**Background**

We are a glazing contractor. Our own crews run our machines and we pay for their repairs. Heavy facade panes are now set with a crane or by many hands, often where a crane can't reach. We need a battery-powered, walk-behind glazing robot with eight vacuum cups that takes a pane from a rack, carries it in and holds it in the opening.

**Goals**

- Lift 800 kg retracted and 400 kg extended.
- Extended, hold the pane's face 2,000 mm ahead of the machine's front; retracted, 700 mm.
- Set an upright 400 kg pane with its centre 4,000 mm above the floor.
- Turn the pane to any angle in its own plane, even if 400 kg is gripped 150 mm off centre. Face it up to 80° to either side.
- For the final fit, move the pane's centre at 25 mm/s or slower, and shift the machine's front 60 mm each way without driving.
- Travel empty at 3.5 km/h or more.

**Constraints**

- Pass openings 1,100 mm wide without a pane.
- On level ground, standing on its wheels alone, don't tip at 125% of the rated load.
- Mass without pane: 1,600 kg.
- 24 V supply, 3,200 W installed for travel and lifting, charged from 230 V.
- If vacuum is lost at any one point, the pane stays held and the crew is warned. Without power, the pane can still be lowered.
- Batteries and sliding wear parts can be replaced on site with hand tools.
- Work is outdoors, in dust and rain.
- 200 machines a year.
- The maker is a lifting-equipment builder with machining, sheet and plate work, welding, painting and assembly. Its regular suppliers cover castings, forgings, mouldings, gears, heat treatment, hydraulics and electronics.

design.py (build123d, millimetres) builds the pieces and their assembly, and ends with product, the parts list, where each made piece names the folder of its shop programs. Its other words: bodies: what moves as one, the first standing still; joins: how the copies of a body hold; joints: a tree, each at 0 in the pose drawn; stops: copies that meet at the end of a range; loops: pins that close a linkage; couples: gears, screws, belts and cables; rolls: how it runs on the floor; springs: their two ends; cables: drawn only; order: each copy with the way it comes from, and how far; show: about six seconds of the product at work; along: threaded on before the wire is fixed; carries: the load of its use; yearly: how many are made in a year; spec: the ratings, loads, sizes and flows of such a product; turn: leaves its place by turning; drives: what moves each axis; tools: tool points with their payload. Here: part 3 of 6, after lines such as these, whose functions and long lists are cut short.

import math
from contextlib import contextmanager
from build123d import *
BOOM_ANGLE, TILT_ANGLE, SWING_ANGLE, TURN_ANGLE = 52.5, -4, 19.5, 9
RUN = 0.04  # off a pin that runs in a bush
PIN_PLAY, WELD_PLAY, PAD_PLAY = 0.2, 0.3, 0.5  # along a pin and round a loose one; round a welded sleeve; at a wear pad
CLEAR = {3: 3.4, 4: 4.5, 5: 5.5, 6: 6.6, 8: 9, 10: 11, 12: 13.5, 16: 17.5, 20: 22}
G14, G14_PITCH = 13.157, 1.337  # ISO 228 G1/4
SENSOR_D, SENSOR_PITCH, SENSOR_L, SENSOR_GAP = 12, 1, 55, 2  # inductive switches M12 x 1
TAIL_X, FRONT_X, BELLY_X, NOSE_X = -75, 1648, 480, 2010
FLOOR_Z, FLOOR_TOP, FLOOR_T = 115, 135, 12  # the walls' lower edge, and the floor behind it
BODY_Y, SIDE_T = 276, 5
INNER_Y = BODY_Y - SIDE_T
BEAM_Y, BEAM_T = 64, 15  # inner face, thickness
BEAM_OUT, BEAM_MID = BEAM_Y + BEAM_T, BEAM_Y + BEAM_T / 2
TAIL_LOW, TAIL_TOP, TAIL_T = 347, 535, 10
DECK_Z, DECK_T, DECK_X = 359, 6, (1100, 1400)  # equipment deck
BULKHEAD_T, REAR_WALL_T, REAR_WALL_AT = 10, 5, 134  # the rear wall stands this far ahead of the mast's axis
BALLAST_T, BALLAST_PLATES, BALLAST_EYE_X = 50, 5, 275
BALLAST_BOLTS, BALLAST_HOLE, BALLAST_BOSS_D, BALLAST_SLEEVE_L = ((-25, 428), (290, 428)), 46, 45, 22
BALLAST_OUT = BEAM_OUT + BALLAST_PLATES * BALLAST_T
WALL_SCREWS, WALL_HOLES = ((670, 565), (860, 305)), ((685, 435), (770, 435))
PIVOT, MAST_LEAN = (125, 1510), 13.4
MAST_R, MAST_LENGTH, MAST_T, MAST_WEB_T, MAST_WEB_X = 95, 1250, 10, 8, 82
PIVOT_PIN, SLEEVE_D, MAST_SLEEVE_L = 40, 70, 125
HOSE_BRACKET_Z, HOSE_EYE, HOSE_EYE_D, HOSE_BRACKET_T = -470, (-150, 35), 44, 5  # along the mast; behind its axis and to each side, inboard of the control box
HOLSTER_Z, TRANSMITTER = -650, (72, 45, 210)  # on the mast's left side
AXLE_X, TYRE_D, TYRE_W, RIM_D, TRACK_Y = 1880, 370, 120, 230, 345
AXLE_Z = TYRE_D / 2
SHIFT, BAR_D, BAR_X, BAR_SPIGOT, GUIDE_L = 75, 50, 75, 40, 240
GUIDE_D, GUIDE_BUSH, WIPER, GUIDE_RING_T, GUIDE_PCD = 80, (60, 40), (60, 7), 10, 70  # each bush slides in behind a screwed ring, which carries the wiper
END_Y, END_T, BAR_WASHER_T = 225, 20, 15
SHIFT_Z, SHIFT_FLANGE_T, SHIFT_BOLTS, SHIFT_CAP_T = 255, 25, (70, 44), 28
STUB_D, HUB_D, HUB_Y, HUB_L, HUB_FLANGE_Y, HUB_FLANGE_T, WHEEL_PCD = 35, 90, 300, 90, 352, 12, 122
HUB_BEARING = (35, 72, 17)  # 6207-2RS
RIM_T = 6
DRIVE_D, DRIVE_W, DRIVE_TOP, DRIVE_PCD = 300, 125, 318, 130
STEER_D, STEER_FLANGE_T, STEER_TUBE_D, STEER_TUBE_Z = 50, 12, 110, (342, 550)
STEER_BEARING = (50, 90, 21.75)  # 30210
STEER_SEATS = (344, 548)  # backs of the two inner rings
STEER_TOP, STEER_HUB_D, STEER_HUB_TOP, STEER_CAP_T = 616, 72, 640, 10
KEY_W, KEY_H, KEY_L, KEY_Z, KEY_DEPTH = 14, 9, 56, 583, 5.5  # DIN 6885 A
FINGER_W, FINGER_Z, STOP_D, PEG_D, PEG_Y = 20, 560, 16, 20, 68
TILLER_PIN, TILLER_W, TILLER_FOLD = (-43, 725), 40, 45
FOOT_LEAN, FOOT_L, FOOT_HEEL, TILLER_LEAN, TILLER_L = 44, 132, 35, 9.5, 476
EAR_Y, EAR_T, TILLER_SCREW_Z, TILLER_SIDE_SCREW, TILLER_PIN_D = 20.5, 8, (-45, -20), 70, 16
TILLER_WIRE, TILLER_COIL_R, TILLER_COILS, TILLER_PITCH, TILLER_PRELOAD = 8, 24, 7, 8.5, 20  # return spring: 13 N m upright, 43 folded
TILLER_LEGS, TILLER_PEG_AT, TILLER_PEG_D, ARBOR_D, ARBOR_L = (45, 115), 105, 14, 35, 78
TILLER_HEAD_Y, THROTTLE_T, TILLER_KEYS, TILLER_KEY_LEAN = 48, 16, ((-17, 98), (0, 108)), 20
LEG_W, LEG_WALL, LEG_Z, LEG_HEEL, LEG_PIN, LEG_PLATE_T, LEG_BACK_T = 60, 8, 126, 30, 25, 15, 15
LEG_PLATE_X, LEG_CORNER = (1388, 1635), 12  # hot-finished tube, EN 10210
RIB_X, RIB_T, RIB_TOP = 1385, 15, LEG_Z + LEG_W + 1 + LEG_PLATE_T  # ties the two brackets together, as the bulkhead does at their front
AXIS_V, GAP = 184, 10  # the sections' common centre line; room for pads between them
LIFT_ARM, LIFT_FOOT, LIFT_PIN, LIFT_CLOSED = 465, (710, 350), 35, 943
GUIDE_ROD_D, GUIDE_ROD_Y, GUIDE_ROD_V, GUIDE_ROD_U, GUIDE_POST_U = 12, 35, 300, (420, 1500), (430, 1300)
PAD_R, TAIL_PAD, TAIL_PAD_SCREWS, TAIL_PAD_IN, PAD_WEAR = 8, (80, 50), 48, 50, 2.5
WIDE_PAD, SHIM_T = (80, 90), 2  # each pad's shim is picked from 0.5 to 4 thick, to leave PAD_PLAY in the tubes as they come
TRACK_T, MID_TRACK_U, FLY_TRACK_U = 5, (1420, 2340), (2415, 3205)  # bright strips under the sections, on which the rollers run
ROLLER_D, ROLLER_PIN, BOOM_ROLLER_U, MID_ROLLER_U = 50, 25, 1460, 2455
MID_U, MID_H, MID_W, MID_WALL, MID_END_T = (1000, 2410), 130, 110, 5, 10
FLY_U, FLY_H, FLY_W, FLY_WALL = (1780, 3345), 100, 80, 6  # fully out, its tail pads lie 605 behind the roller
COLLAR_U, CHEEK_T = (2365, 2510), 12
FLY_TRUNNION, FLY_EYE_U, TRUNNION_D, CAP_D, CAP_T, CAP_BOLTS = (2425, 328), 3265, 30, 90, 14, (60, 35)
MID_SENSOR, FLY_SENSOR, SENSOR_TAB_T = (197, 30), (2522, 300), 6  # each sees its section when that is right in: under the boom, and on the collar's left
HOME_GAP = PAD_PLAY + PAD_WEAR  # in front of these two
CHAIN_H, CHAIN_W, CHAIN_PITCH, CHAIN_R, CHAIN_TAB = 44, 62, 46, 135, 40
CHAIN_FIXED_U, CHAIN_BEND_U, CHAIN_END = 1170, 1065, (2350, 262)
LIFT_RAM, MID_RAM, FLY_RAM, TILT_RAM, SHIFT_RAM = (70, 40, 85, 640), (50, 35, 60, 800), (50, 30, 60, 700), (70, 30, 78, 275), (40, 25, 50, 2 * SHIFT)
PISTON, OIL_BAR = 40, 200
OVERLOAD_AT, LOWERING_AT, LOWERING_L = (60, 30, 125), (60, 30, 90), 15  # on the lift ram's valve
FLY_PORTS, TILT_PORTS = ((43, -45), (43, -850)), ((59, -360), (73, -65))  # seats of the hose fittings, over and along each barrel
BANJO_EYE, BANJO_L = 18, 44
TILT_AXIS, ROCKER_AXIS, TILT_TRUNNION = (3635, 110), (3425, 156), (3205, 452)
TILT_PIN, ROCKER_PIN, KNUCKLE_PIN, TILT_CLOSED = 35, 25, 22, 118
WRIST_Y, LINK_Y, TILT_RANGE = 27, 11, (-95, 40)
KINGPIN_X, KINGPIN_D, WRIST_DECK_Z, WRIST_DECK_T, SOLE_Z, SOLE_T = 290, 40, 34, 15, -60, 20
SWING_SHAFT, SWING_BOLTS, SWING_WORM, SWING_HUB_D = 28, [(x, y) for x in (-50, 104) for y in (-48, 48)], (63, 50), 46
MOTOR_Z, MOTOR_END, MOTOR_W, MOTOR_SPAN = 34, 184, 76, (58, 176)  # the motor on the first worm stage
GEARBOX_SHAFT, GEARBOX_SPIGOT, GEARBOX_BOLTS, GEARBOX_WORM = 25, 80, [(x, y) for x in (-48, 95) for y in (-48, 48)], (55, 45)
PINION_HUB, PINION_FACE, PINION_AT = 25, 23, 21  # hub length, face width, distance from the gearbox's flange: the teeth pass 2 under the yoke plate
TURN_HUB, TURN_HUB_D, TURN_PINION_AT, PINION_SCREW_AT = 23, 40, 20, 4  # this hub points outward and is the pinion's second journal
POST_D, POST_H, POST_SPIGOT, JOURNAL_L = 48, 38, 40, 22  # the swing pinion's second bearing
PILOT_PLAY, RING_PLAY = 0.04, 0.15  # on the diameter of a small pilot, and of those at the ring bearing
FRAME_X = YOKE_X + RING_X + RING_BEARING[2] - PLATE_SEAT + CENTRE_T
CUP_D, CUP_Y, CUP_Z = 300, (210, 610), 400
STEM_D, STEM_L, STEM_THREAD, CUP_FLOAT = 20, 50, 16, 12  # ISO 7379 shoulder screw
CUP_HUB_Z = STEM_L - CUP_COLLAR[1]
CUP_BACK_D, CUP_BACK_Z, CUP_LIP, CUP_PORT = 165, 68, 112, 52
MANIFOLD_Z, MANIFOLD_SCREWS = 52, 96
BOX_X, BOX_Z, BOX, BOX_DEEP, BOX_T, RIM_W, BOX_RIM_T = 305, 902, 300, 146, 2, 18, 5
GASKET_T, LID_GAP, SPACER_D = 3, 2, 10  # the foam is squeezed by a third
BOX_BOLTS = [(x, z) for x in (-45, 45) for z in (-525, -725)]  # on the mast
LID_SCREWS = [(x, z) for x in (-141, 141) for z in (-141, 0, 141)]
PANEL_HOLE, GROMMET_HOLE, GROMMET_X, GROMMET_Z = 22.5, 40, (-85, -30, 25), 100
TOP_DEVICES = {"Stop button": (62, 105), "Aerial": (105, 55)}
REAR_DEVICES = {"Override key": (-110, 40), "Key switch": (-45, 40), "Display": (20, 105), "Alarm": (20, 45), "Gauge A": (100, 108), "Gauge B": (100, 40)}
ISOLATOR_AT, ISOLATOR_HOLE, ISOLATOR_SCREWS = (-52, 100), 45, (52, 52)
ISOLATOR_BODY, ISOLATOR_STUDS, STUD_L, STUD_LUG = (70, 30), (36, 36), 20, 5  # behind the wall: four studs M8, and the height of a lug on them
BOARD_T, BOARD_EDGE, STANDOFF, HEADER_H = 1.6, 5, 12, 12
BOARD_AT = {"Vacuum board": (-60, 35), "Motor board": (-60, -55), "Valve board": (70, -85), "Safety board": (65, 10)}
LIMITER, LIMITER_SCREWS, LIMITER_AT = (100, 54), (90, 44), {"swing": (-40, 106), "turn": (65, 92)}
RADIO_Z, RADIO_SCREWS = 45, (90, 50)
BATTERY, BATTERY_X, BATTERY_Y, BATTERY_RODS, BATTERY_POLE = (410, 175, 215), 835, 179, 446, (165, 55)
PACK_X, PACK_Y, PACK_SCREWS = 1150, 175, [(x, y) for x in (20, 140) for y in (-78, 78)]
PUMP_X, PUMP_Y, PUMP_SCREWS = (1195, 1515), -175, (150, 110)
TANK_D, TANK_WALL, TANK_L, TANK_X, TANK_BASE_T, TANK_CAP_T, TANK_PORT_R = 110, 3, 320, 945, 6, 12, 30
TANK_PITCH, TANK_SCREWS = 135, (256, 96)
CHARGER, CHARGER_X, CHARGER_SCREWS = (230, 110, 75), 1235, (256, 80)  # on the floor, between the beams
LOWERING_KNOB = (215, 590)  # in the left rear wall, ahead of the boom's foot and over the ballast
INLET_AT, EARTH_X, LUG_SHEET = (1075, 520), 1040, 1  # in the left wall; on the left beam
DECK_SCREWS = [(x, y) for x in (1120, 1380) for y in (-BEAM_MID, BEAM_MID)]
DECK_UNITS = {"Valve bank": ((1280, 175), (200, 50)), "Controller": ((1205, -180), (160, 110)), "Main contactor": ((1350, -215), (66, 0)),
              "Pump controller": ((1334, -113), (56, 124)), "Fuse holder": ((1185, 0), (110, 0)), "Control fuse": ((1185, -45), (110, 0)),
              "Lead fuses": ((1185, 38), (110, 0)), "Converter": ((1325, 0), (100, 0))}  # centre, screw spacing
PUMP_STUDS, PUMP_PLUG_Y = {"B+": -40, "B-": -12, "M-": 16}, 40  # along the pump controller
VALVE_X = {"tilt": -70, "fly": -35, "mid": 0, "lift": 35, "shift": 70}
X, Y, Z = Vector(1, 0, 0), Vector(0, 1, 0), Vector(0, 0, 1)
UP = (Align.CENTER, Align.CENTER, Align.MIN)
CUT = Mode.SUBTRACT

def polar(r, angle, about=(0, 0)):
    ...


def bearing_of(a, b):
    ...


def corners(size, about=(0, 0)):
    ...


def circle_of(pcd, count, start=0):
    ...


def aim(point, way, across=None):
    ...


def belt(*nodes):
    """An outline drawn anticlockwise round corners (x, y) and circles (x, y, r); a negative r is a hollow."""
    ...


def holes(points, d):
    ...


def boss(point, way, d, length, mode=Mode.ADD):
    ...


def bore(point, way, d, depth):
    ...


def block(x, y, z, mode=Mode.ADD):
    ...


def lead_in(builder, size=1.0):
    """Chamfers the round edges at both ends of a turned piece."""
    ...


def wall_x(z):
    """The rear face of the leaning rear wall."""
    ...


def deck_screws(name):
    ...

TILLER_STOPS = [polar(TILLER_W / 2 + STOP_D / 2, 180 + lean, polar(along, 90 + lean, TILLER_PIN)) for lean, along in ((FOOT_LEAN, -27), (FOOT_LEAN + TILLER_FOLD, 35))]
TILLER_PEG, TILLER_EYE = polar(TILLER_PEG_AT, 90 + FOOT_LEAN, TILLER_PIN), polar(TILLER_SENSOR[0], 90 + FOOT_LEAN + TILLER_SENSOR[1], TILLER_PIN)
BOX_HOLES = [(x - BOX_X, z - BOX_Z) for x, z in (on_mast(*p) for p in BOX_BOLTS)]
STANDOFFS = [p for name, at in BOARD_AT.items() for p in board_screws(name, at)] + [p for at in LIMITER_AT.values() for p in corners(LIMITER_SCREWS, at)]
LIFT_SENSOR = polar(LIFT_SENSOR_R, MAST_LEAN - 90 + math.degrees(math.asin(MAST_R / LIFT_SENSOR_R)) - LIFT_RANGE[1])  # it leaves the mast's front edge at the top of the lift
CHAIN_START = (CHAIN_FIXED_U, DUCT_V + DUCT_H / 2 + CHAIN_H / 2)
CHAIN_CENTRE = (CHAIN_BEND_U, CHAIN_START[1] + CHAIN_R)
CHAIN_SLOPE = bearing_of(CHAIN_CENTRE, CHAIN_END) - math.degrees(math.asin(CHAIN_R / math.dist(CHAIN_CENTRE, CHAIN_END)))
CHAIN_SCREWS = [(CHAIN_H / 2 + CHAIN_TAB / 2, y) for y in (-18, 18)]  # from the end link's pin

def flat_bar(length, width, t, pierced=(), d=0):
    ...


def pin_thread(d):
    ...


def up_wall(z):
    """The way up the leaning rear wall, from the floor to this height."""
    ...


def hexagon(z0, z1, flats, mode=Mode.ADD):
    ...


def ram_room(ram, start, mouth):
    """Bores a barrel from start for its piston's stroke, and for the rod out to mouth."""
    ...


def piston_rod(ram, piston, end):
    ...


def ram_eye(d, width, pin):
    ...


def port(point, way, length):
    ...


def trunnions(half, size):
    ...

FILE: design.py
def make_fly_barrel():
    ride = GUIDE_ROD_V + GUIDE_ROD_D / 2 + PAD_PLAY - FLY_TRUNNION[1]
    with BuildPart() as barrel:
        boss((0, 0, 35), -Z, FLY_RAM[2], 910)
        block((ride, 20), (-52, 52), (-1035, -875))  # holding valve, which rides over the guide rods
        trunnions(MID_W / 2, 72)
        for x, z in FLY_PORTS:
            port((26, 0, z), X, x - 26)
        ram_room(FLY_RAM, -30 - PISTON - FLY_RAM[3], 35)
    return barrel.part


def make_fly_rod():
    with BuildPart() as rod:
        piston_rod(FLY_RAM, FLY_TRUNNION[0] - 30 - PISTON - FLY_EYE_U, -15)
        ram_eye(42, FLY_W - 1, ROCKER_PIN)
    return rod.part


def make_tilt_barrel():
    with BuildPart() as barrel:
        boss((0, 0, 45), -Z, TILT_RAM[2], 440)
        lead_in(barrel, 4)
        trunnions(FLY_W / 2, 86)
        block((30, 70), (-30, 30), (-95, -30))  # holding valve
        for x, z in TILT_PORTS:
            port((36, 0, z), X, x - 36)
        ram_room(TILT_RAM, -10 - PISTON - TILT_RAM[3], 45)
    return barrel.part


def make_tilt_rod():
    with BuildPart() as rod:
        piston_rod(TILT_RAM, -10 - PISTON - TILT_RAM[3] - TILT_CLOSED, -45)
        block((-15, 15), (0.5 - LINK_Y, LINK_Y - 0.5), (-46, -15))
        ram_eye(46, 2 * LINK_Y - 1, KNUCKLE_PIN)
    return rod.part


def make_hose_fitting():
    """A banjo on its hollow screw, which points to -z; the hose leaves toward +x."""
    with BuildPart() as banjo:
        boss((0, 0, 0), -Z, G14, 7)
        boss((0, 0, 0), Z, 22, BANJO_EYE)
        hexagon(BANJO_EYE, BANJO_EYE + 6, 19)
        boss((0, 0, BANJO_EYE / 2), X, 10, BANJO_L)
        boss((BANJO_L, 0, BANJO_EYE / 2), -X, 17, 28)  # ferrule
    return banjo.part


SHIFT_ROOM = SHIFT_RAM[3] + PISTON
SHIFT_PORTS = ((32, SHIFT_FLANGE_T / 2), (SHIFT_RAM[2] / 2, -SHIFT_ROOM - SHIFT_CAP_T / 2))  # in head and cap, beyond the piston's sweep


def make_shift_barrel():
    with BuildPart() as barrel:
        boss((0, 0, 0), -Z, SHIFT_RAM[2], SHIFT_ROOM + SHIFT_CAP_T)
        block((-46, 46), (-32, 32), (0, SHIFT_FLANGE_T))
        for p in corners(SHIFT_BOLTS):
            bore((*p, 0), Z, CLEAR[8], SHIFT_FLANGE_T)
        for y, z in SHIFT_PORTS:
            bore((0, y, z), -Y, G14, y - SHIFT_RAM[1] / 2 - 1 if z > 0 else 14)
            bore((0, 16, z), -Z if z > 0 else Z, 5, SHIFT_CAP_T)  # on into the bore
        ram_room(SHIFT_RAM, -SHIFT_ROOM, SHIFT_FLANGE_T)
    return barrel.part


def make_shift_rod():
    with BuildPart() as rod:
        piston_rod(SHIFT_RAM, SHIFT - SHIFT_ROOM, END_Y - BEAM_OUT)
        bore((0, 0, END_Y - BEAM_OUT), -Z, 12, 26)
    return rod.part


# ---------------------------------------------------------------- head gear motors: the output is the z axis, the flange lies on z = 0
def worm_box(bolts, centres, shaft, wheel_r):
    (worm, level), (rear, _), (front, _) = centres, min(bolts), max(bolts)
    top = 2 * level - 6
    with BuildPart() as case:
        with BuildSketch():
            with Locations(((rear + front) / 2, 0)):
                RectangleRounded(front - rear + 24, 120, 10)
            holes(bolts, CLEAR[8])
        extrude(amount=10)
        with BuildSketch(Plane.XY.offset(10)):
            add(belt((-25, -25, 25), (worm + 20, -28, 10), (worm + 20, 28, 10), (-25, 25, 25)))
        extrude(amount=top - 10)
        boss((0, 0, 10), Z, 2 * wheel_r, top - 22)
        with Locations((0, 0, top - 12)):
            Cone(wheel_r, wheel_r - 12, 12, align=UP)
        boss((0, 0, top), Z, 80, 6)  # bearing cover
        bore((0, 0, top + 6), -Z, 46, 4)
        for p in circle_of(64, 4, 45):
            boss((*p, top + 6), Z, 9, 3)  # its screws
        boss((worm, -60, level), Y, wheel_r + 4, 120)
        for s in (-1, 1):
            bore((worm, s * 60, level), -s * Y, 36, 3)  # the worm's sealing caps
        boss((0, 0, 0), -Z, GEARBOX_SPIGOT - PILOT_PLAY, 5)
        bore((0, 0, -5), Z, shaft + 0.1, 75)
    return case.part


def make_gearbox():
    return worm_box(GEARBOX_BOLTS, GEARBOX_WORM, GEARBOX_SHAFT, 54)


def make_swing_gearbox():
    return worm_box(SWING_BOLTS, SWING_WORM, SWING_SHAFT, 60)


def gearbox_shaft(d, start, hub, journal):
    end = start + hub + PINION_FACE
    with BuildPart() as shaft:
        boss((0, 0, 70), -Z, d - 0.01, 70 + end)
        boss((0, 0, 0), -Z, GEARBOX_SHAFT - RUN, end + journal)
        block((0, d / 2 + 3), (-3.98, 3.98), (-end + 3, -start - 3))  # key DIN 6885, 8 h9
    return shaft.part


def make_swing_shaft():
    return gearbox_shaft(SWING_SHAFT, PINION_AT, PINION_HUB, JOURNAL_L)


def make_turn_shaft():
    return gearbox_shaft(GEARBOX_SHAFT, TURN_PINION_AT, TURN_HUB, 0)


def make_gearbox_head():
    """The first worm stage: z along the second worm, its motor toward +x."""
    with BuildPart() as head:
        Cylinder(38, 56, align=UP)
        fillet(head.edges().sort_by(Axis.Z)[-1], 6)
        boss((0, 0, 56), Z, 62, 2)  # cover
        boss((0, 0, 56), Z, 26, 4)
        for p in circle_of(48, 4, 45):
            boss((*p, 58), Z, 7, 2)  # its screws
        boss((0, 0, MOTOR_Z), X, 42, MOTOR_SPAN[0])
    return head.part


def make_head_motor():
    front, back = MOTOR_SPAN
    with BuildPart() as motor:
        for start, end, w in ((front, back, MOTOR_W - 2), (front, front + 12, MOTOR_W), (back - 20, back, MOTOR_W)):  # stator and its two end shields
            with BuildSketch(Plane.YZ.offset(start)) as section:
                with Locations((0, MOTOR_Z)):
                    Rectangle(w, w)
                chamfer(section.vertices(), 12)
            extrude(amount=end - start)
        boss((MOTOR_END, 0, MOTOR_Z), -X, 30, MOTOR_END - back)
    return motor.part


def make_swing_gearbox_head():
    return make_gearbox_head()


def make_swing_motor():
    return make_head_motor()


# ---------------------------------------------------------------- cups: z toward the pane, from the back of the arm
def make_cup_back():
    with BuildPart() as back:
        boss((0, 0, CUP_BACK_Z), Z, CUP_BACK_D, 10)
        boss((0, 0, CUP_HUB_Z), Z, 38, CUP_BACK_Z - CUP_HUB_Z)
        rib = belt((0, 52), (22, 52), (CUP_BACK_D / 2 - 6, CUP_BACK_Z), (0, CUP_BACK_Z))
        for k in range(4):
            extrude(Rot(0, 0, 45 + 90 * k) * Plane.XZ.location * rib, amount=3, both=True)
        bore((0, 0, CUP_HUB_Z), Z, STEM_THREAD, 26)
        bore((CUP_PORT, 0, CUP_BACK_Z), Z, G14, 10)
    return back.part


def make_cup():
    r, seat = CUP_D / 2, CUP_BACK_D / 2
    with BuildPart() as cup:
        with BuildSketch(Plane.XZ):
            with BuildLine():
                Polyline((r - 22, CUP_LIP - 9), (seat, CUP_BACK_Z + 24), (0, CUP_BACK_Z + 24), (0, CUP_BACK_Z + 10), (seat, CUP_BACK_Z + 10), (seat, CUP_BACK_Z + 3))
                RadiusArc((r, CUP_LIP - 3), (seat, CUP_BACK_Z + 3), 110)
                Polyline((r, CUP_LIP - 3), (r, CUP_LIP), (r - 8, CUP_LIP), (r - 22, CUP_LIP - 9))
            make_face()
        revolve(axis=Axis.Z)
        bore((CUP_PORT, 0, CUP_BACK_Z), Z, 10, 40)
    return cup.part


def make_cup_stem():
    with BuildPart() as stem:
        boss((0, 0, 0), -Z, 30, 14)
        boss((0, 0, 0), Z, STEM_D - RUN, STEM_L)
        boss((0, 0, STEM_L), Z, STEM_THREAD, 22)
        hexagon(-14, -7, 10, CUT)
    return stem.part


def fitting(size, length):
    """The body of a small valve or switch on a G1/4 stud, which points to -z."""
    boss((0, 0, 0), -Z, G14, 9)
    hexagon(0, 8, 17)
    boss((0, 0, 8), Z, size, length - 8)


def make_cup_valve():
    with BuildPart() as valve:
        fitting(19, 34)
        boss((0, 0, 34), Z, 14, 12)
        boss((0, 0, 21), X, 5, 24)  # stem
        boss((24, 0, 21), X, 7, 2)  # the handle's screw
        Hole(4)
    return valve.part


def make_cup_valve_handle():
    with BuildPart() as handle:
        boss((9.5, 0, 21), X, 16, 8)
        block((15, 24), (-4, 4), (8, 36))
        bore((9.5, 0, 21), X, 5, 15)
    return handle.part


def make_manifold():
    with BuildPart() as bar:
        block((-56, 56), (-11, 11), (0, 22))
        for x in (-30, -10, 10, 30):
            boss((x, 0, 22), Z, 14, 8)
            bore((x, 0, 30), -Z, 8, 22)
        bore((-34, 0, 11), X, 8, 68)
        bore((0, -11, 11), Y, 8, 11)
        with Locations(*corners((MANIFOLD_SCREWS, 0))):
            Hole(CLEAR[5] / 2)
    return bar.part


# ---------------------------------------------------------------- drag chain, along the boom
def chain_path():
    top = polar(CHAIN_R, 90 + CHAIN_SLOPE, CHAIN_CENTRE)
    with BuildLine() as path:
        Line(CHAIN_START, (CHAIN_BEND_U, CHAIN_START[1]))
        ThreePointArc((CHAIN_BEND_U, CHAIN_START[1]), polar(CHAIN_R, 180, CHAIN_CENTRE), top)
        Line(top, CHAIN_END)
    return path.wire()


def chain_foot(end):
    """An end bracket's plate with its two holes."""
    with Locations(end * Pos(CHAIN_H / 2 + CHAIN_TAB / 2, 2 - CHAIN_H / 2, 0)):
        Box(CHAIN_TAB, 4, CHAIN_W)
    with Locations(*[end * Pos(CHAIN_H / 2 + CHAIN_TAB / 2, 0, s * (CHAIN_W / 2 - 2)) for s in (-1, 1)]):
        Box(CHAIN_TAB, CHAIN_H - 6, 4)
    with Locations(*[end * aim((u, -CHAIN_H / 2, y), Y) for u, y in CHAIN_SCREWS]):
        Cylinder(CLEAR[6] / 2, 4, align=UP, mode=CUT)


def make_chain_anchor():
    with BuildPart() as anchor:
        chain_foot(Pos(CHAIN_START))
    return anchor.part


def make_drag_chain():
    path = chain_path()
    count = round(path.length / CHAIN_PITCH)
    pins = [path @ (k / count) for k in range(count + 1)]
    links = [Pos((a + b) / 2) * Rot(0, 0, bearing_of(tuple(a), tuple(b))) for a, b in zip(pins, pins[1:])]
    end = Pos(CHAIN_END) * Rot(0, 0, CHAIN_SLOPE)
    with BuildPart() as chain:
        with BuildSketch(Plane.XY.offset(CHAIN_W / 2 - 6)) as band:
            with Locations(*links):
                Rectangle(CHAIN_PITCH, CHAIN_H - 6)
            with Locations(*pins):
                Circle(CHAIN_H / 2 - 0.1)
            with Locations(end * Pos(CHAIN_H / 2, 0)):
                Rectangle(24, CHAIN_H - 6)
            holes(pins, 12)
        extrude(amount=6)
        mirror(about=Plane.XY)
        with Locations(*[link * Pos(0, s * (CHAIN_H / 2 - 6), 0) for link in links for s in (-1, 1)]):
            Box(20, 4, CHAIN_W - 8)  # cross bars
        chain_foot(end)
    return chain.part


# ---------------------------------------------------------------- supply, hydraulics, vacuum plant and controls
def make_battery():
    length, width, height = BATTERY
    with BuildPart() as battery:
        Box(length, width, height, align=UP)
        fillet(battery.edges().filter_by(Axis.Z), 8)
        for x in (-BATTERY_POLE[0], BATTERY_POLE[0]):
            boss((x, BATTERY_POLE[1], height), Z, 22, 25)
    return battery.part


def make_charger():
    length, width, height = CHARGER
    with BuildPart() as charger:
        add(flat_bar(CHARGER_SCREWS[0] + 20, width, 4, corners(CHARGER_SCREWS), CLEAR[6]))
        Box(length, width, height, align=UP)
        with Locations(*[(0, y, height) for y in range(-40, 41, 16)]):
            Box(length, 8, 20, mode=CUT)  # cooling ribs
    return charger.part


def make_power_pack():
    with BuildPart() as pack:
        block((0, 230), (-90, 90), (0, 6))
        boss((0, 0, 105), X, 120, 170)  # motor
        block((170, 230), (-65, 65), (6, 170))  # pump block with relief valve and filter
        boss((230, 0, 110), X, 76, 25)  # neck
        with BuildSketch(Plane.YZ.offset(255)):
            with Locations((0, 145)):
                RectangleRounded(184, 286, 20)
        extrude(amount=228)  # tank
        boss((310, 0, 288), Z, 50, 25)  # filler
        block((185, 215), (-30, 30), (170, 200))
        for y in (-15, 15):
            port((185, y, 186), -X, 8)
            boss((55, y, 155), Z, 12, 22)  # motor terminals
        with Locations(*PACK_SCREWS):
            Hole(CLEAR[8] / 2)
    return pack.part


def make_vacuum_pump():
    with BuildPart() as pump:
        add(flat_bar(PUMP_SCREWS[0] + 24, PUMP_SCREWS[1] + 24, 4, corners(PUMP_SCREWS), CLEAR[8]))
        boss((-105, 0, 50), X, 82, 135)  # motor
        block((25, 105), (-42, 42), (4, 115))
        boss((65, 0, 115), Z, 92, 22)  # diaphragm head
        port((65, 20, 137), Z, 10)
    return pump.part


def make_check_valve():
    with BuildPart() as valve:
        fitting(19, 48)
        Hole(4)
    return valve.part


def make_vacuum_switch():
    with BuildPart() as switch:
        fitting(30, 55)
        bore((0, 0, -9), Z, 4, 37)
    return switch.part


def make_overload_switch():
    with BuildPart() as switch:
        fitting(27, 55)
        bore((0, 0, -9), Z, 3, 15)
    return switch.part


def make_release_valve():
    with BuildPart() as valve:
        fitting(34, 50)  # valve and filter bowl
        boss((0, 0, 50), Z, 28, 38)  # coil
        bore((0, 0, -9), Z, 8, 40)
        bore((0, 0, 28), X, 8, 17)
        bore((0, 0, 28), -Y, 6, 17)  # to the gauge, on the cups' side
    return valve.part


def deck_foot(name, width):
    add(flat_bar(DECK_UNITS[name][1][0] + 16, width, 5, deck_screws(name), CLEAR[6]))

def make_valve_bank():
    with BuildPart() as bank:
        deck_foot("Valve bank", 70)
        block((-88, 88), (-35, 35), (5, 60))
        for y in (-15, 15):  # pressure and return
            port((-88, y, 40), -X, 6)
        boss((30, 35, 32), Y, 24, 40)  # inlet compensator: it spills what no ram takes, 10 bar over the load's pressure
        boss((-60, 35, 32), Y, 30, 48)  # the solenoid that bypasses the creep regulator
        boss((-20, 35, 32), Y, 19, 30)  # creep regulator
        for x in VALVE_X.values():
            block((x - 16, x + 16), (-34, 34), (60, 85))  # flow regulators, one each way
            boss((x, -50, 72), Y, 12, 100)
            block((x - 16, x + 16), (-28, 28), (85, 125))
            boss((x, -78, 105), Y, 30, 156)
            for z in (18, 44):
                port((x, -35, z), -Y, 6)
    return bank.part


def make_controller():
    with BuildPart() as controller:
        deck_foot("Controller", 130)
        block((-70, 70), (-62, 62), (5, 55))
        for x in range(-50, 51, 25):
            boss((x, 35, 55), Z, 14, 10)  # B+, B-, U, V, W
        block((-25, 25), (-45, -25), (55, 67))  # signal plug
    return controller.part


def make_pump_controller():
    with BuildPart() as controller:
        deck_foot("Pump controller", 140)
        block((-36, 36), (-54, 54), (5, 55))
        for y in PUMP_STUDS.values():
            boss((0, y, 55), Z, 14, 10)
        block((-20, 20), (PUMP_PLUG_Y - 8, PUMP_PLUG_Y + 8), (55, 67))  # signal plug
    return controller.part


def make_contactor():
    with BuildPart() as contactor:
        deck_foot("Main contactor", 50)
        boss((0, 0, 5), Z, 48, 50)
        block((-24, 24), (-20, 20), (55, 78))
        for x in (-14, 14):
            boss((x, 0, 78), Z, 8, 14)
    return contactor.part


def make_fuse_holder():
    with BuildPart() as holder:
        deck_foot("Fuse holder", 36)
        block((-45, 45), (-16, 16), (5, 30))
        for x in (-30, 30):
            boss((x, 0, 30), Z, 8, 14)
    return holder.part


def make_control_fuse():
    return make_fuse_holder()


def make_lead_fuses():
    return make_fuse_holder()


def make_limiter():
    with BuildPart() as unit:
        add(flat_bar(*LIMITER, BOARD_T, corners(LIMITER_SCREWS), 3.2))
        block((-36, 36), (-25, 25), (BOARD_T, 26))  # heat sink and terminals
    return unit.part


def make_converter():
    with BuildPart() as converter:
        deck_foot("Converter", 70)
        block((-40, 40), (-35, 35), (5, 36))
    return converter.part


def make_radio_receiver():
    with BuildPart() as radio:
        Box(RADIO_SCREWS[0] + 20, RADIO_SCREWS[1] + 20, 40, align=UP)
        fillet(radio.edges().filter_by(Axis.Z), 5)
        for p in corners(RADIO_SCREWS):
            bore((*p, 0), Z, 4, 10)
    return radio.part


def make_transmitter():
    """It stands on z = 0, its keys toward +y."""
    w, t, length = TRANSMITTER
    with BuildPart() as radio:
        Box(w, t - 3, length, align=UP)
        fillet(radio.edges().filter_by(Axis.Z), 8)
        for x in (-22, 0, 22):
            for z in range(20, 161, 23):
                boss((x, (t - 3) / 2, z), Y, 15, 1.5)
        boss((0, (t - 3) / 2, length - 24), Y, 20, 8)  # stop button
        boss((0, (t - 3) / 2 + 8, length - 24), Y, 32, 10)
    return radio.part


def make_holster():
    """Its back lies on y = 0."""
    w, t, _ = TRANSMITTER
    with BuildPart() as holster:
        block((-58, 58), (0, 4), (-4, BOX_BOLTS[0][1] - HOLSTER_Z + 13))
        block((-w / 2 - 4, w / 2 + 4), (0, t + 8), (-4, 100))
        block((-w / 2 - 0.5, w / 2 + 0.5), (4, t + 4), (0, 101), CUT)
        for x, z in BOX_BOLTS[::2]:
            bore((x, 0, z - HOLSTER_Z), Y, CLEAR[8], 4)
    return holster.part


# ---------------------------------------------------------------- devices in 22.5 mm panel holes: the panel's face is z = 0
def panel_device(*steps):
    with BuildPart() as device:
        boss((0, 0, 0), -Z, 22, 28)
        z = 0
        for d, length in steps:
            boss((0, 0, z), Z, d, length)
            z += length
        chamfer(device.edges().filter_by(GeomType.CIRCLE).sort_by(Axis.Z)[-1], 0.1 * d)
    return device.part


def make_stop_button():
    return panel_device((30, 8), (24, 14), (46, 18))


def make_aerial():
    return panel_device((28, 10), (14, 25), (9, 55))


def make_lowering_knob():
    return panel_device((30, 6), (10, 18), (40, 12))


def make_override_key():
    return make_key_switch()


def make_key_switch():
    return panel_device((30, 6), (20, 10))


def make_display():
    return panel_device((56, 14))


def make_alarm():
    return panel_device((30, 16))


def make_mains_inlet():
    return panel_device((32, 4), (28, 14))


def make_gauge():
    return panel_device((28, 4), (54, 28))


def make_isolator():
    """Its body seats on z = 0 behind the wall; each row of studs along x is one pole."""
    side, deep = ISOLATOR_BODY
    with BuildPart() as switch:
        with BuildSketch():
            RectangleRounded(side, side, 6)
        extrude(amount=-deep)
        for p in corners(ISOLATOR_SCREWS):
            bore((*p, 0), -Z, 5, 12)
        for d, low, length in ((ISOLATOR_HOLE - 1, 0, 20), (16, 20, 26), (34, 46, 16)):  # neck, spindle and knob
            boss((0, 0, low), Z, d, length)
        chamfer(switch.edges().filter_by(GeomType.CIRCLE).sort_by(Axis.Z)[-1], 3)
        for size in ((side - 14, 3), (3, side - 14)):  # barriers
            with Locations((0, 0, -deep - STUD_L)):
                Box(*size, STUD_L, align=UP)
        for p in corners(ISOLATOR_STUDS):
            boss((*p, -deep), -Z, 8, STUD_L)
            boss((*p, -deep), -Z, 16, STUD_LUG + 2)  # seat and lug
        with BuildSketch(Plane.XY.offset(-deep - STUD_LUG - 2)):
            with Locations(*corners(ISOLATOR_STUDS)):
                RegularPolygon(13 / 2, 6, major_radius=False)  # nuts
        extrude(amount=-7)
    return switch.part


# ================================================================ where each copy lies, and the order of assembly
PLACES, BODIES, JOINS, ORDER, BENCH = {}, {"frame": []}, [], [], []
OUT, IN = 1, -1  # a copy comes against its own z, or along it
WORLD = Location()
MAST = Pos(PIVOT[0], 0, PIVOT[1]) * Rot(0, -MAST_LEAN, 0)
BOOM = Pos(PIVOT[0], 0, PIVOT[1]) * Rot(0, -BOOM_ANGLE, 0)
WRIST = BOOM * Pos(TILT_AXIS[0], 0, TILT_AXIS[1]) * Rot(0, -TILT_ANGLE, 0)
YOKE = WRIST * Pos(KINGPIN_X, 0, 0) * Rot(0, 0, SWING_ANGLE)
HEAD = YOKE * Pos(FRAME_X, 0, 0) * Rot(TURN_ANGLE, 0, 0)
CASE = Pos(BOX_X, -BEAM_Y, BOX_Z) * Rot(90, 0, 0)
BATTERIES = [Pos(BATTERY_X, s * BATTERY_Y, FLOOR_TOP) * Rot(0, 0, 90 + 90 * s) for s in (-1, 1)]
SIDES = {"right": -1, "left": 1}


def point(frame, x=0, y=0, z=0):
    return (frame * Pos(x, y, z)).position


def heading(frame, way):
    return point(frame, *way) - frame.position


def turned_to(frame, at, angle=0):
    """A frame in the side view of another, its x turned up by the angle."""
    return frame * Pos(at[0], 0, at[1]) * Rot(0, -angle, 0)


def upright(frame, inner, t):
    """Places for a right and a left plate that are drawn in side view."""
    return [frame * Pos(0, y, 0) * Rot(90, 0, 0) for y in (-inner, inner + t)]


def outward(frame, at, half):
    """Places on both sides, z pointing away from the middle."""
    return [frame * aim((at[0], s * half, at[1]), s * Y, X) for s in (-1, 1)]


def on(frame, points, z=0):
    return [frame * Pos(*p, z) for p in points]


def lay(name, body, *places):
    known = PLACES.setdefault(name, [])
    names = [f"{name}-{len(known) + k + 1}" for k in range(len(places))]
    known += places
    BODIES.setdefault(body, []).extend(names)
    return names


def place_of(copy):
    name, _, number = copy.rpartition("-")
    return PLACES[name][int(number) - 1]


def put(names, way, travel=250, **more):
    way = heading(place_of(names[0]), way * Z) if isinstance(way, int) else way
    (BENCH[-1] if BENCH else ORDER).append({"put": names, **(more or {"from": list(way.normalized()), "travel": travel})})
    return names


def each(names, way, travel=250):
    for name in names:
        put([name], way, travel)
    return names


def screw_in(name, body, places, travel=70):
    """Screws that point the same way go in at one step."""
    names, ways = lay(name, body, *places), {}
    for copy, place in zip(names, places):
        ways.setdefault(tuple(round(v, 3) + 0 for v in heading(place, Z)), []).append(copy)
    for some in ways.values():
        put(some, OUT, travel)
    return names


@contextmanager
def aside(name, way=None, travel=400, **more):
    """Steps that are done on the bench; with a way, the group is then put in."""
    BENCH.append([])
    yield
    ORDER.append({"group": name, "steps": BENCH.pop()})
    if way is not None:
        put(["@" + name], way, travel, **more)


def join(how, these, those):
    JOINS.extend([a, b, how] for a in these for b in those)


def join_pairs(how, these, those):
    JOINS.extend([a, b, how] for a, b in zip(these, those))


def bushed(name, body, housing, places):
    join("press", each(lay(name, body, *places), OUT, 60), housing)


def pinned(name, body, head, d, grip):
    """A headed pin whose shank runs along the z of head, with its end washer and screw."""
    size, t = ("Large", 5) if pin_thread(d) == 10 else ("Small", 4)
    pin = put(lay(name, body, head), IN, grip + 15)
    put(lay(f"{size} end washer", body, head * Pos(0, 0, grip + PIN_PLAY)), OUT, 30)
    screw_in(f"{size} end screw", body, [head * Pos(0, 0, grip + PIN_PLAY + t)], 40)
    return pin


def cross_pinned(name, body, frame, at, d, half):
    return pinned(name, body, frame * aim((at[0], half, at[1]), -Y), d, 2 * half)


def lay_sensor(body, face, nut):
    """Screwed in to its gap, and locked this far behind its face."""
    put(lay("Sensor", body, face), OUT, 70)
    put(lay("Sensor nut", body, face * Pos(0, 0, nut)), OUT, 70)


def lay_panel_nut(device, wall, travel=60, **more):
    put(lay("Panel nut", "frame", device * Pos(0, 0, -wall) * Rot(180, 0, 0)), OUT, travel, **more)


REAR = turned_to(WORLD, (wall_x(FLOOR_TOP), FLOOR_TOP), MAST_LEAN)


def lay_chassis():
    """One MAG weldment with the mast."""
    floor = put(lay("Floor", "frame", Pos(0, 0, FLOOR_TOP - FLOOR_T)), Z)
    rib = put(lay("Leg rib", "frame", aim((RIB_X, 0, (FLOOR_TOP + RIB_TOP) / 2), X, Y)), Z)
    beams = each(lay("Beam", "frame", *upright(WORLD, BEAM_Y, BEAM_T)), Z)
    for k, beam in enumerate(beams):
        join("weld", [beam], put(lay("Ballast boss", "frame", *[outward(WORLD, at, BEAM_Y)[k] for at in BALLAST_BOLTS]), OUT, 300))
    join("weld", floor, put(lay("Battery tray", "frame", *BATTERIES), Z))
    sole = put(lay("Tail sole", "frame", Pos(0, 0, TAIL_LOW)), -Z)
    wall = put(lay("Tail wall", "frame", aim((TAIL_X, 0, (TAIL_LOW + TAIL_T + TAIL_TOP) / 2), X, Y)), -X)
    deck = put(lay("Tail deck", "frame", Pos(0, 0, TAIL_TOP)), Z)
    tube = put(lay("Steering tube", "frame", Pos(0, 0, STEER_TUBE_Z[0])), Z)
    pegs = put(lay("Steering peg", "frame", *on(WORLD, corners((0, 2 * PEG_Y), (-(FINGER_W + PEG_D) / 2, 0)), TAIL_TOP + TAIL_T)), Z)
    guides = put(lay("Guide sleeve", "frame", *[aim((AXLE_X + s * BAR_X, -GUIDE_L / 2, AXLE_Z), Y, X) for s in (-1, 1)]), -Y, 300)
    with aside("mast", heading(MAST, Z)):
        right, left = lay("Mast side", "frame", *upright(MAST, BEAM_Y - MAST_T, MAST_T))
        put([right], -Y)
        eye = put(lay("Mast sleeve", "frame", MAST * aim((0, -MAST_SLEEVE_L / 2, 0), Y)), Y)
        put([left], Y)
        webs = each(lay("Mast web", "frame", *[MAST * aim((s * MAST_WEB_X, 0, -MAST_LENGTH / 2 - 10), s * X, Y) for s in (-1, 1)]), OUT)
        join("weld", webs[:1], put(lay("Hose bracket", "frame", MAST * Pos(0, 0, HOSE_BRACKET_Z)), -heading(MAST, X)))
    bulkhead = put(lay("Bulkhead", "frame", aim((FRONT_X - BULKHEAD_T, 0, 0), X, Y)), Z, 350)
    backs = put(lay("Rear wall", "frame", REAR * aim((REAR_WALL_T, 0, 0), -X, -Y)) + lay("Left rear wall", "frame", REAR * aim((0, 0, 0), X, Y)), heading(MAST, Z), 600)
    places = upright(WORLD, INNER_Y, SIDE_T)
    walls = put(lay("Right wall", "frame", places[0]), -Y) + put(lay("Left wall", "frame", places[1]), Y)
    join("weld", beams, floor + sole + wall + deck + guides + bulkhead)
    join("weld", tube, sole + deck)
    join("weld", pegs, deck)
    join("weld", [right, left], eye + webs)
    join("weld", walls, floor + bulkhead)
    join("weld", rib, floor + beams + walls)
    for these, those in (([right, left], beams), (backs, beams), (backs, walls)):
        join_pairs("weld", these, those)
    for s, wall in zip(SIDES.values(), walls):
        back = put(lay("Leg back", "frame", aim((sum(LEG_PLATE_X) / 2, s * BODY_Y, LEG_Z + LEG_W / 2), s * Y, X)), OUT)
        level = lambda z: Pos(0, 0, z) if s < 0 else Pos(0, 0, z + LEG_PLATE_T) * Rot(180, 0, 0)
        plates = put(lay("Leg bottom plate", "frame", level(LEG_Z - 1 - LEG_PLATE_T)), s * Y) + put(lay("Leg top plate", "frame", level(LEG_Z + LEG_W + 1)), s * Y)
        join("weld", back, plates + [wall])
    bushed("Pivot bush", "frame", eye, outward(MAST, (0, 0), MAST_SLEEVE_L / 2))
    for s in (-1, 1):
        seats, faces = (outward(WORLD, (AXLE_X + s * BAR_X, AXLE_Z), GUIDE_L / 2 + t) for t in (0, GUIDE_RING_T))
        each(lay("Guide bush", "frame", *seats), OUT, 60)  # held between its seat's shoulder and the ring
        rings = each(lay("Guide ring", "frame", *seats), OUT, 60)
        screw_in("Guide screw", "frame", [p for face in faces for p in on(face, circle_of(GUIDE_PCD, 3))])
        join_pairs("press", each(lay("Bar wiper", "frame", *faces), OUT, 60), rings)
    screw_in("Wall screw", "frame", [outward(WORLD, at, BODY_Y)[0] for at in WALL_SCREWS])


SHIFT_SEAT = aim((AXLE_X, -BEAM_OUT, SHIFT_Z), -Y, X)


def lay_axle():
    put(lay("Shift barrel", "frame", SHIFT_SEAT) + lay("Shift rod", "axle", SHIFT_SEAT), OUT, 450)
    screw_in("Shift ram screw", "frame", on(SHIFT_SEAT, corners(SHIFT_BOLTS), SHIFT_FLANGE_T))
    put(lay("Guide bar", "axle", *[aim((AXLE_X + s * BAR_X, 0, AXLE_Z), Y) for s in (-1, 1)]), Y, 550)
    for (side, s), place in zip(SIDES.items(), upright(Pos(AXLE_X, 0, AXLE_Z), END_Y, END_T)):
        at = lambda y: aim((AXLE_X, s * y, AXLE_Z), s * Y, X)
        wheel, width = f"{side} wheel", HUB_BEARING[2]
        with aside(f"{side} axle end", s * Y):
            join("weld", put(lay("Axle plate", "axle", place), Z), put(lay("Stub axle", "axle", at(END_Y)), OUT))
        put(lay("Bar washer", "axle", *on(at(END_Y + END_T), corners((2 * BAR_X, 0)))), OUT)
        screw_in("Bar screw", "axle", on(at(END_Y + END_T), corners((2 * BAR_X, 0)), BAR_WASHER_T))
        if s < 0:
            screw_in("Shift rod screw", "axle", [aim((AXLE_X, -END_Y - END_T, SHIFT_Z), -Y)])
        with aside(f"{side} hub", s * Y):
            hub = put(lay("Hub", wheel, at(HUB_Y)), OUT)
            join("weld", hub, put(lay("Hub flange", wheel, at(HUB_FLANGE_Y)), OUT))
            for y, way in ((HUB_Y, IN), (HUB_Y + HUB_L - width, OUT)):
                rings = put(lay("Hub bearing outer ring", wheel, at(y)) + lay("Hub bearing inner ring", "axle", at(y)), way)
                join("press", hub, rings[:1])
                if way == IN:
                    put(lay("Hub spacer", "axle", at(HUB_Y + width)), OUT)
        put(lay("Large end washer", "axle", at(HUB_Y + HUB_L)), OUT)
        screw_in("Large end screw", "axle", [at(HUB_Y + HUB_L + 5)])
        put(lay("Front rim", wheel, at(TRACK_Y)) + lay("Front tyre", wheel, at(TRACK_Y)), OUT)
        screw_in("Wheel bolt", wheel, on(at(HUB_FLANGE_Y + HUB_FLANGE_T + RIM_T), circle_of(WHEEL_PCD, 6)))


FOOT = turned_to(WORLD, TILLER_PIN, FOOT_LEAN)
TILLER = turned_to(FOOT, (0, FOOT_L), TILLER_LEAN - FOOT_LEAN)
TILLER_SPRING = Pos(TILLER_PIN[0], EAR_Y + EAR_T + TILLER_WIRE / 2 + 1, TILLER_PIN[1]) * Rot(90, 0, 0)


def lay_steering():
    width = STEER_BEARING[2]
    seats = aim((0, 0, STEER_SEATS[0] + width), -Z), Pos(0, 0, STEER_SEATS[1] - width)
    inner = []
    for seat in seats:
        rings = put(lay("Steering bearing outer ring", "frame", seat) + lay("Steering bearing inner ring", "steering", seat), OUT)
        join("press", rings[:1], ["Steering tube-1"])
        inner.append(rings[1])
    with aside("drive", -Z, 700):
        shaft = put(lay("Steering shaft", "steering", Pos(0, 0, DRIVE_TOP)), Z)
        join("weld", shaft, put(lay("Steering flange", "steering", Pos(0, 0, DRIVE_TOP)), -Z))
        put(lay("Drive unit", "steering", Pos(0, 0, DRIVE_D / 2)) + lay("Drive wheel", "drive wheel", aim((0, 0, DRIVE_D / 2), Y)), -Z)
        screw_in("Drive screw", "steering", on(WORLD, circle_of(DRIVE_PCD, 4, 45), DRIVE_TOP + STEER_FLANGE_T))
    join("press", shaft, inner[:1])
    put(lay("Steering key", "steering", aim((STEER_D / 2 - KEY_DEPTH, 0, KEY_Z), X, Z)), OUT, 40)
    with aside("steering head", Z, 200):
        hub = put(lay("Steering hub", "steering", Pos(0, 0, STEER_SEATS[1])), Z)
        finger = put(lay("Steering finger", "steering", Pos(0, 0, FINGER_Z)), X)
        cap = put(lay("Steering cap", "steering", Pos(0, 0, STEER_HUB_TOP)), Z)
        ears = put(lay("Tiller ear", "steering", *upright(WORLD, EAR_Y, EAR_T)), Z)
        stops = put(lay("Tiller stop", "steering", *[aim((x, -EAR_Y - EAR_T, z), Y) for x, z in TILLER_STOPS]), Y)
        join("weld", hub, finger + cap)
        join("weld", ears, cap)
        join("weld", ears, stops)
    screw_in("Steering screw", "steering", [Pos(0, 0, STEER_HUB_TOP + STEER_CAP_T)])
    with aside("tiller", heading(FOOT, X), 60):
        foot = put(lay("Tiller foot", "tiller", FOOT), Z)
        join("weld", foot, put(lay("Tiller tube", "tiller", TILLER), OUT) + put(lay("Tiller peg", "tiller", FOOT * aim((0, -TILLER_W / 2, TILLER_PEG_AT), Y)), Y))
        top = TILLER * Pos(0, 0, TILLER_L)
        keys = [place for at in TILLER_KEYS for place in outward(turned_to(top, at, TILLER_KEY_LEAN), (0, 0), TILLER_HEAD_Y)]
        put(lay("Tiller head", "tiller", top) + lay("Belly button", "tiller", top) + lay("Throttle", "tiller", *upright(top, TILLER_HEAD_Y, THROTTLE_T)) + lay("Tiller key", "tiller", *keys), OUT)
        screw_in("Tiller screw", "tiller", [TILLER * aim((-TILLER_W / 2, 0, TILLER_L + z), -X) for z in TILLER_SCREW_Z])
        screw_in("Face screw", "tiller", outward(TILLER, (0, TILLER_SIDE_SCREW), TILLER_W / 2))
    lay_sensor("steering", outward(WORLD, TILLER_EYE, TILLER_W / 2 + SENSOR_GAP)[0], EAR_Y + EAR_T - TILLER_W / 2 - SENSOR_GAP)  # on the right, the spring on the left
    head, end = outward(WORLD, TILLER_PIN, EAR_Y + EAR_T)
    put(lay("Tiller pin", "steering", head * Rot(180, 0, 0)), IN, 160)
    put(lay("Tiller spring", "steering", TILLER_SPRING), Y, 120)
    put(lay("Spring arbor", "steering", end), OUT, 120)
    put(lay("Small end washer", "steering", end * Pos(0, 0, ARBOR_L + PIN_PLAY)), OUT, 30)
    screw_in("Small end screw", "steering", [end * Pos(0, 0, ARBOR_L + PIN_PLAY + 4)], 40)


def lay_ballast():
    for k in range(BALLAST_PLATES):
        for s, place in zip(SIDES.values(), upright(WORLD, BEAM_OUT + k * BALLAST_T, BALLAST_T)):
            put(lay("Ballast", "frame", place), s * Y, 300)
    faces = [p for at in BALLAST_BOLTS for p in outward(WORLD, at, BALLAST_OUT)]
    each(lay("Ballast sleeve", "frame", *faces), OUT)
    screw_in("Ballast screw", "frame", [p * Pos(0, 0, -11) for p in faces])


LIFT_HEAD = polar(LIFT_ARM, BOOM_ANGLE, PIVOT)
LIFT_BARREL = turned_to(WORLD, LIFT_FOOT, bearing_of(LIFT_FOOT, LIFT_HEAD) - 90)
LIFT_OUT = math.dist(LIFT_FOOT, LIFT_HEAD) - LIFT_CLOSED
OVERLOAD, INLET = LIFT_BARREL * aim(OVERLOAD_AT, Y), outward(WORLD, INLET_AT, BODY_Y)[1]
LOWERING, KNOB = LIFT_BARREL * aim(LOWERING_AT, Y), REAR * aim((0, LOWERING_KNOB[0], up_wall(LOWERING_KNOB[1])), -X)
EARTH, CHARGER_SEAT = Pos(EARTH_X, BEAM_MID, DECK_Z) * Rot(0, 0, -90), Pos(CHARGER_X, 0, FLOOR_TOP)
TANK_TOPS = [Pos(TANK_X + s * TANK_PITCH / 2, 0, FLOOR_TOP + TANK_BASE_T + TANK_L + TANK_CAP_T) for s in (-1, 1)]
UNITS = {name: Pos(*at, DECK_Z + DECK_T) for name, (at, _) in DECK_UNITS.items()}


def lay_plant():
    put(lay("Lift barrel", "lift barrel", LIFT_BARREL) + lay("Lift rod", "lift rod", LIFT_BARREL * Pos(0, 0, LIFT_CLOSED + LIFT_OUT)), Z, 1300)
    cross_pinned("Lift foot pin", "frame", WORLD, LIFT_FOOT, LIFT_PIN, BEAM_OUT)
    eyes = on(MAST, corners((0, 2 * HOSE_EYE[1]), (HOSE_EYE[0], 0)), HOSE_BRACKET_Z)
    join("snap", ["Hose bracket-1"], put(lay("Hose grommet", "frame", *eyes), OUT, 40))
    join("snap", ["Left wall-1"], put(lay("Wall plug", "frame", outward(WORLD, LIFT_FOOT, BODY_Y)[1]), OUT))
    put(lay("Overload switch", "lift barrel", OVERLOAD), OUT, 60)
    put(lay("Lowering knob", "frame", KNOB), OUT, 60)
    lay_panel_nut(KNOB, REAR_WALL_T)
    for k, name in enumerate(("Earth washer", "Earth lug")):
        put(lay(name, "frame", EARTH * Pos(0, 0, k * LUG_SHEET)), Z)
    screw_in("Earth screw", "frame", [EARTH * Pos(0, 0, 2 * LUG_SHEET)], 300)
    with aside("vacuum tanks", Z, 700):
        base = put(lay("Tank base", "frame", Pos(TANK_X, 0, FLOOR_TOP)), Z)
        tubes = put(lay("Tank tube", "frame", *[top * Pos(0, 0, -TANK_L - TANK_CAP_T) for top in TANK_TOPS]), Z)
        join("weld", base, tubes)
        join_pairs("weld", tubes, put(lay("Tank cap", "frame", *[top * Pos(0, 0, -TANK_CAP_T) for top in TANK_TOPS]), Z))
        for name, at in zip(("Check valve", "Vacuum switch", "Release valve"), circle_of(2 * TANK_PORT_R, 3)):
            put(lay(name, "frame", *[top * Pos(at) for top in TANK_TOPS]), Z)
    screw_in("Tank screw", "frame", on(WORLD, corners(TANK_SCREWS, (TANK_X, 0)), FLOOR_TOP + TANK_BASE_T), 500)
    pack = Pos(PACK_X, PACK_Y, FLOOR_TOP)
    put(lay("Power pack", "frame", pack), Z, 700)
    screw_in("Tank screw", "frame", on(pack, PACK_SCREWS, 6), 500)
    pumps = [Pos(x, PUMP_Y, FLOOR_TOP) for x in PUMP_X]
    put(lay("Vacuum pump", "frame", *pumps), Z, 700)
    screw_in("Tank screw", "frame", [p for pump in pumps for p in on(pump, corners(PUMP_SCREWS), 4)], 500)
    join("rests", ["Floor-1"], put(lay("Battery", "frame", *BATTERIES), Z, 600))  # each stands in its tray, and its strap presses it down
    rods = [p for b in BATTERIES for p in on(b, corners((BATTERY_RODS, 0)))]
    screw_in("Battery rod", "frame", [p * Pos(0, 0, BATTERY[2] + 20) for p in rods], 400)
    put(lay("Battery strap", "frame", *[b * Pos(0, 0, BATTERY[2]) for b in BATTERIES]), Z, 400)
    screw_in("Battery nut", "frame", [p * Pos(0, 0, BATTERY[2] + 8) for p in rods], 400)
    put(lay("Charger", "frame", CHARGER_SEAT), Z, 500)
    screw_in("Charger screw", "frame", on(CHARGER_SEAT, corners(CHARGER_SCREWS), 4), 500)
    put(lay("Mains inlet", "frame", INLET), OUT)
    lay_panel_nut(INLET, SIDE_T)
    put(lay("Equipment deck", "frame", Pos(0, 0, DECK_Z)), Z, 400)
    screw_in("Deck screw", "frame", on(WORLD, DECK_SCREWS, DECK_Z + DECK_T), 300)
    for name, place in UNITS.items():
        put(lay("Contactor" if "contactor" in name else name, "frame", place), Z, 400)
    screw_in("Unit screw", "frame", [p for name, place in UNITS.items() for p in on(place, deck_screws(name), 5)], 300)


BOARDS = dict(zip(BOARD_AT, on(CASE, BOARD_AT.values(), STANDOFF)))
LIMITERS = dict(zip(LIMITER_AT, on(CASE, LIMITER_AT.values(), STANDOFF)))
DEVICES = {**{name: CASE * aim((x, BOX / 2, z), Y) for name, (x, z) in TOP_DEVICES.items()}, **{name: CASE * aim((-BOX / 2, y, z), -X) for name, (y, z) in REAR_DEVICES.items()}}
ISOLATOR = CASE * aim((BOX_T - BOX / 2, *ISOLATOR_AT), -X, Z)


def lay_control_box():
    ends = [CASE * aim((x, 0, BOX_DEEP / 2), X, Y) for x in (-BOX / 2, BOX / 2 - BOX_T)]
    with aside("control box", -Y):
        shell = put(lay("Box shell", "frame", CASE), Z)
        walls = put(lay("Box rear", "frame", ends[0]), -X) + put(lay("Box front", "frame", ends[1]), X)
        join("weld", shell, walls + put(lay("Box rim", "frame", CASE * Pos(0, 0, BOX_DEEP)), OUT))
        join("press", shell, put(lay("Standoff", "frame", *on(CASE, STANDOFFS)), IN))
        join("snap", shell, put(lay("Grommet", "frame", *[CASE * aim((x, -BOX / 2, GROMMET_Z), Y) for x in GROMMET_X]), IN))
        for name, place in DEVICES.items():
            put(lay("Gauge" if "Gauge" in name else name, "frame", place), OUT)
            lay_panel_nut(place, BOX_T, path=[list(heading(place, -40 * Z)), [0, -250, 0]])
    screw_in("Box screw", "frame", on(CASE, BOX_HOLES, BOX_T), 200)
    put(lay("Limiter", "frame", *LIMITERS.values()), OUT, path=[list(heading(CASE, 2 * Z)), [0, 0, -8], [0, -250, 0]])
    put([lay(name, "frame", place)[0] for name, place in BOARDS.items()], OUT)
    screw_in("Board screw", "frame", on(CASE, STANDOFFS, STANDOFF + BOARD_T), 200)
    put(lay("Isolator", "frame", ISOLATOR), IN, path=[[85, 0, 0], [0, -250, 0]])
    screw_in("Isolator screw", "frame", on(ISOLATOR, corners(ISOLATOR_SCREWS), BOX_T), 30)
    radio = CASE * aim((BOX / 2 - BOX_T, RADIO_Z, BOX_DEEP / 2), -X, Y)
    put(lay("Radio receiver", "frame", radio), OUT, path=[[-40, 0, 0], [0, -250, 0]])
    screw_in("Radio screw", "frame", on(radio * Rot(180, 0, 0), corners(RADIO_SCREWS), BOX_T), 30)
    rim = CASE * Pos(0, 0, BOX_DEEP + BOX_RIM_T)
    join("glue", ["Box rim-1"], put(lay("Lid gasket", "frame", rim), OUT))
    put(lay("Lid spacer", "frame", *on(rim, LID_SCREWS)), OUT)
    put(lay("Box lid", "frame", rim * Pos(0, 0, LID_GAP)), OUT)
    screw_in("Lid screw", "frame", on(rim, LID_SCREWS, LID_GAP + BOX_T))
    pocket = MAST * Pos(0, BEAM_Y, HOLSTER_Z)
    holster = put(lay("Holster", "frame", pocket), Y)
    screw_in("Box screw", "frame", [outward(MAST, at, BEAM_Y + 4)[1] for at in BOX_BOLTS[::2]])
    join("rests", put(lay("Transmitter", "frame", pocket * Pos(0, 4 + (TRANSMITTER[1] - 3) / 2, 0)), OUT, 120), holster)


ALONG, ABOVE = heading(BOOM, X), heading(BOOM, Z)


def on_axis(u, v=AXIS_V):
    """On the boom, z along it and x up."""
    return BOOM * aim((u, 0, v), X, Z)


FLY_BANJOS = [on_axis(*FLY_TRUNNION) * aim((x, 0, z), X, way) for (x, z), way in zip(FLY_PORTS, (-Y, Z))]
BOOM_SENSORS = {"lift": outward(BOOM, LIFT_SENSOR, BEAM_Y + SENSOR_GAP)[1], "mid": BOOM * aim((*MID_SENSOR, AXIS_V - MID_H / 2 - HOME_GAP), -Z),
                "fly": outward(BOOM, FLY_SENSOR, FLY_W / 2 + CHEEK_T + HOME_GAP)[1]}


def lay_tail_pads(body, u, h, w, upper):
    """Four pads, each on its shim; upper names the kind above and below."""
    beside, above = outward(BOOM, (u, AXIS_V), w / 2), [BOOM * aim((u, 0, AXIS_V + s * h / 2), s * Z, X) for s in (-1, 1)]
    for kind, faces in (("Tail", beside), (upper, above)):
        each(lay(f"{kind} shim", body, *faces), OUT)
        each(lay(f"{kind} pad", body, *[face * Pos(0, 0, SHIM_T) for face in faces]), OUT)
    screw_in("Tail pad screw", body, [p for face in beside + above for p in on(face, corners((TAIL_PAD_SCREWS, 0)), GAP - PAD_PLAY - PAD_WEAR)])


def lay_track(name, body, tube, span, h):
    join("weld", tube, put(lay(name, body, BOOM * Pos(sum(span) / 2, 0, AXIS_V - h / 2 - TRACK_T)), IN))  # stitched along both edges


def lay_roller(name, body, at, inner, outer):
    with aside(name.lower(), -ABOVE, 150):
        tube = put(lay(name, name.lower(), BOOM * aim((at[0], 2 - inner, at[1]), Y)), Z)
        bushed("Small bush", name.lower(), tube, outward(BOOM, at, inner - 2))
    cross_pinned(f"{name} pin", body, BOOM, at, ROLLER_PIN, outer)


def lay_trunnion_caps(body, at, half):
    for place in outward(BOOM, at, half):
        cap = put(lay("Trunnion cap", body, place), OUT)
        bushed("Trunnion bush", body, cap, [place * Pos(0, 0, CAP_T)])
        screw_in("Cap screw", body, on(place, corners(CAP_BOLTS), CAP_T))
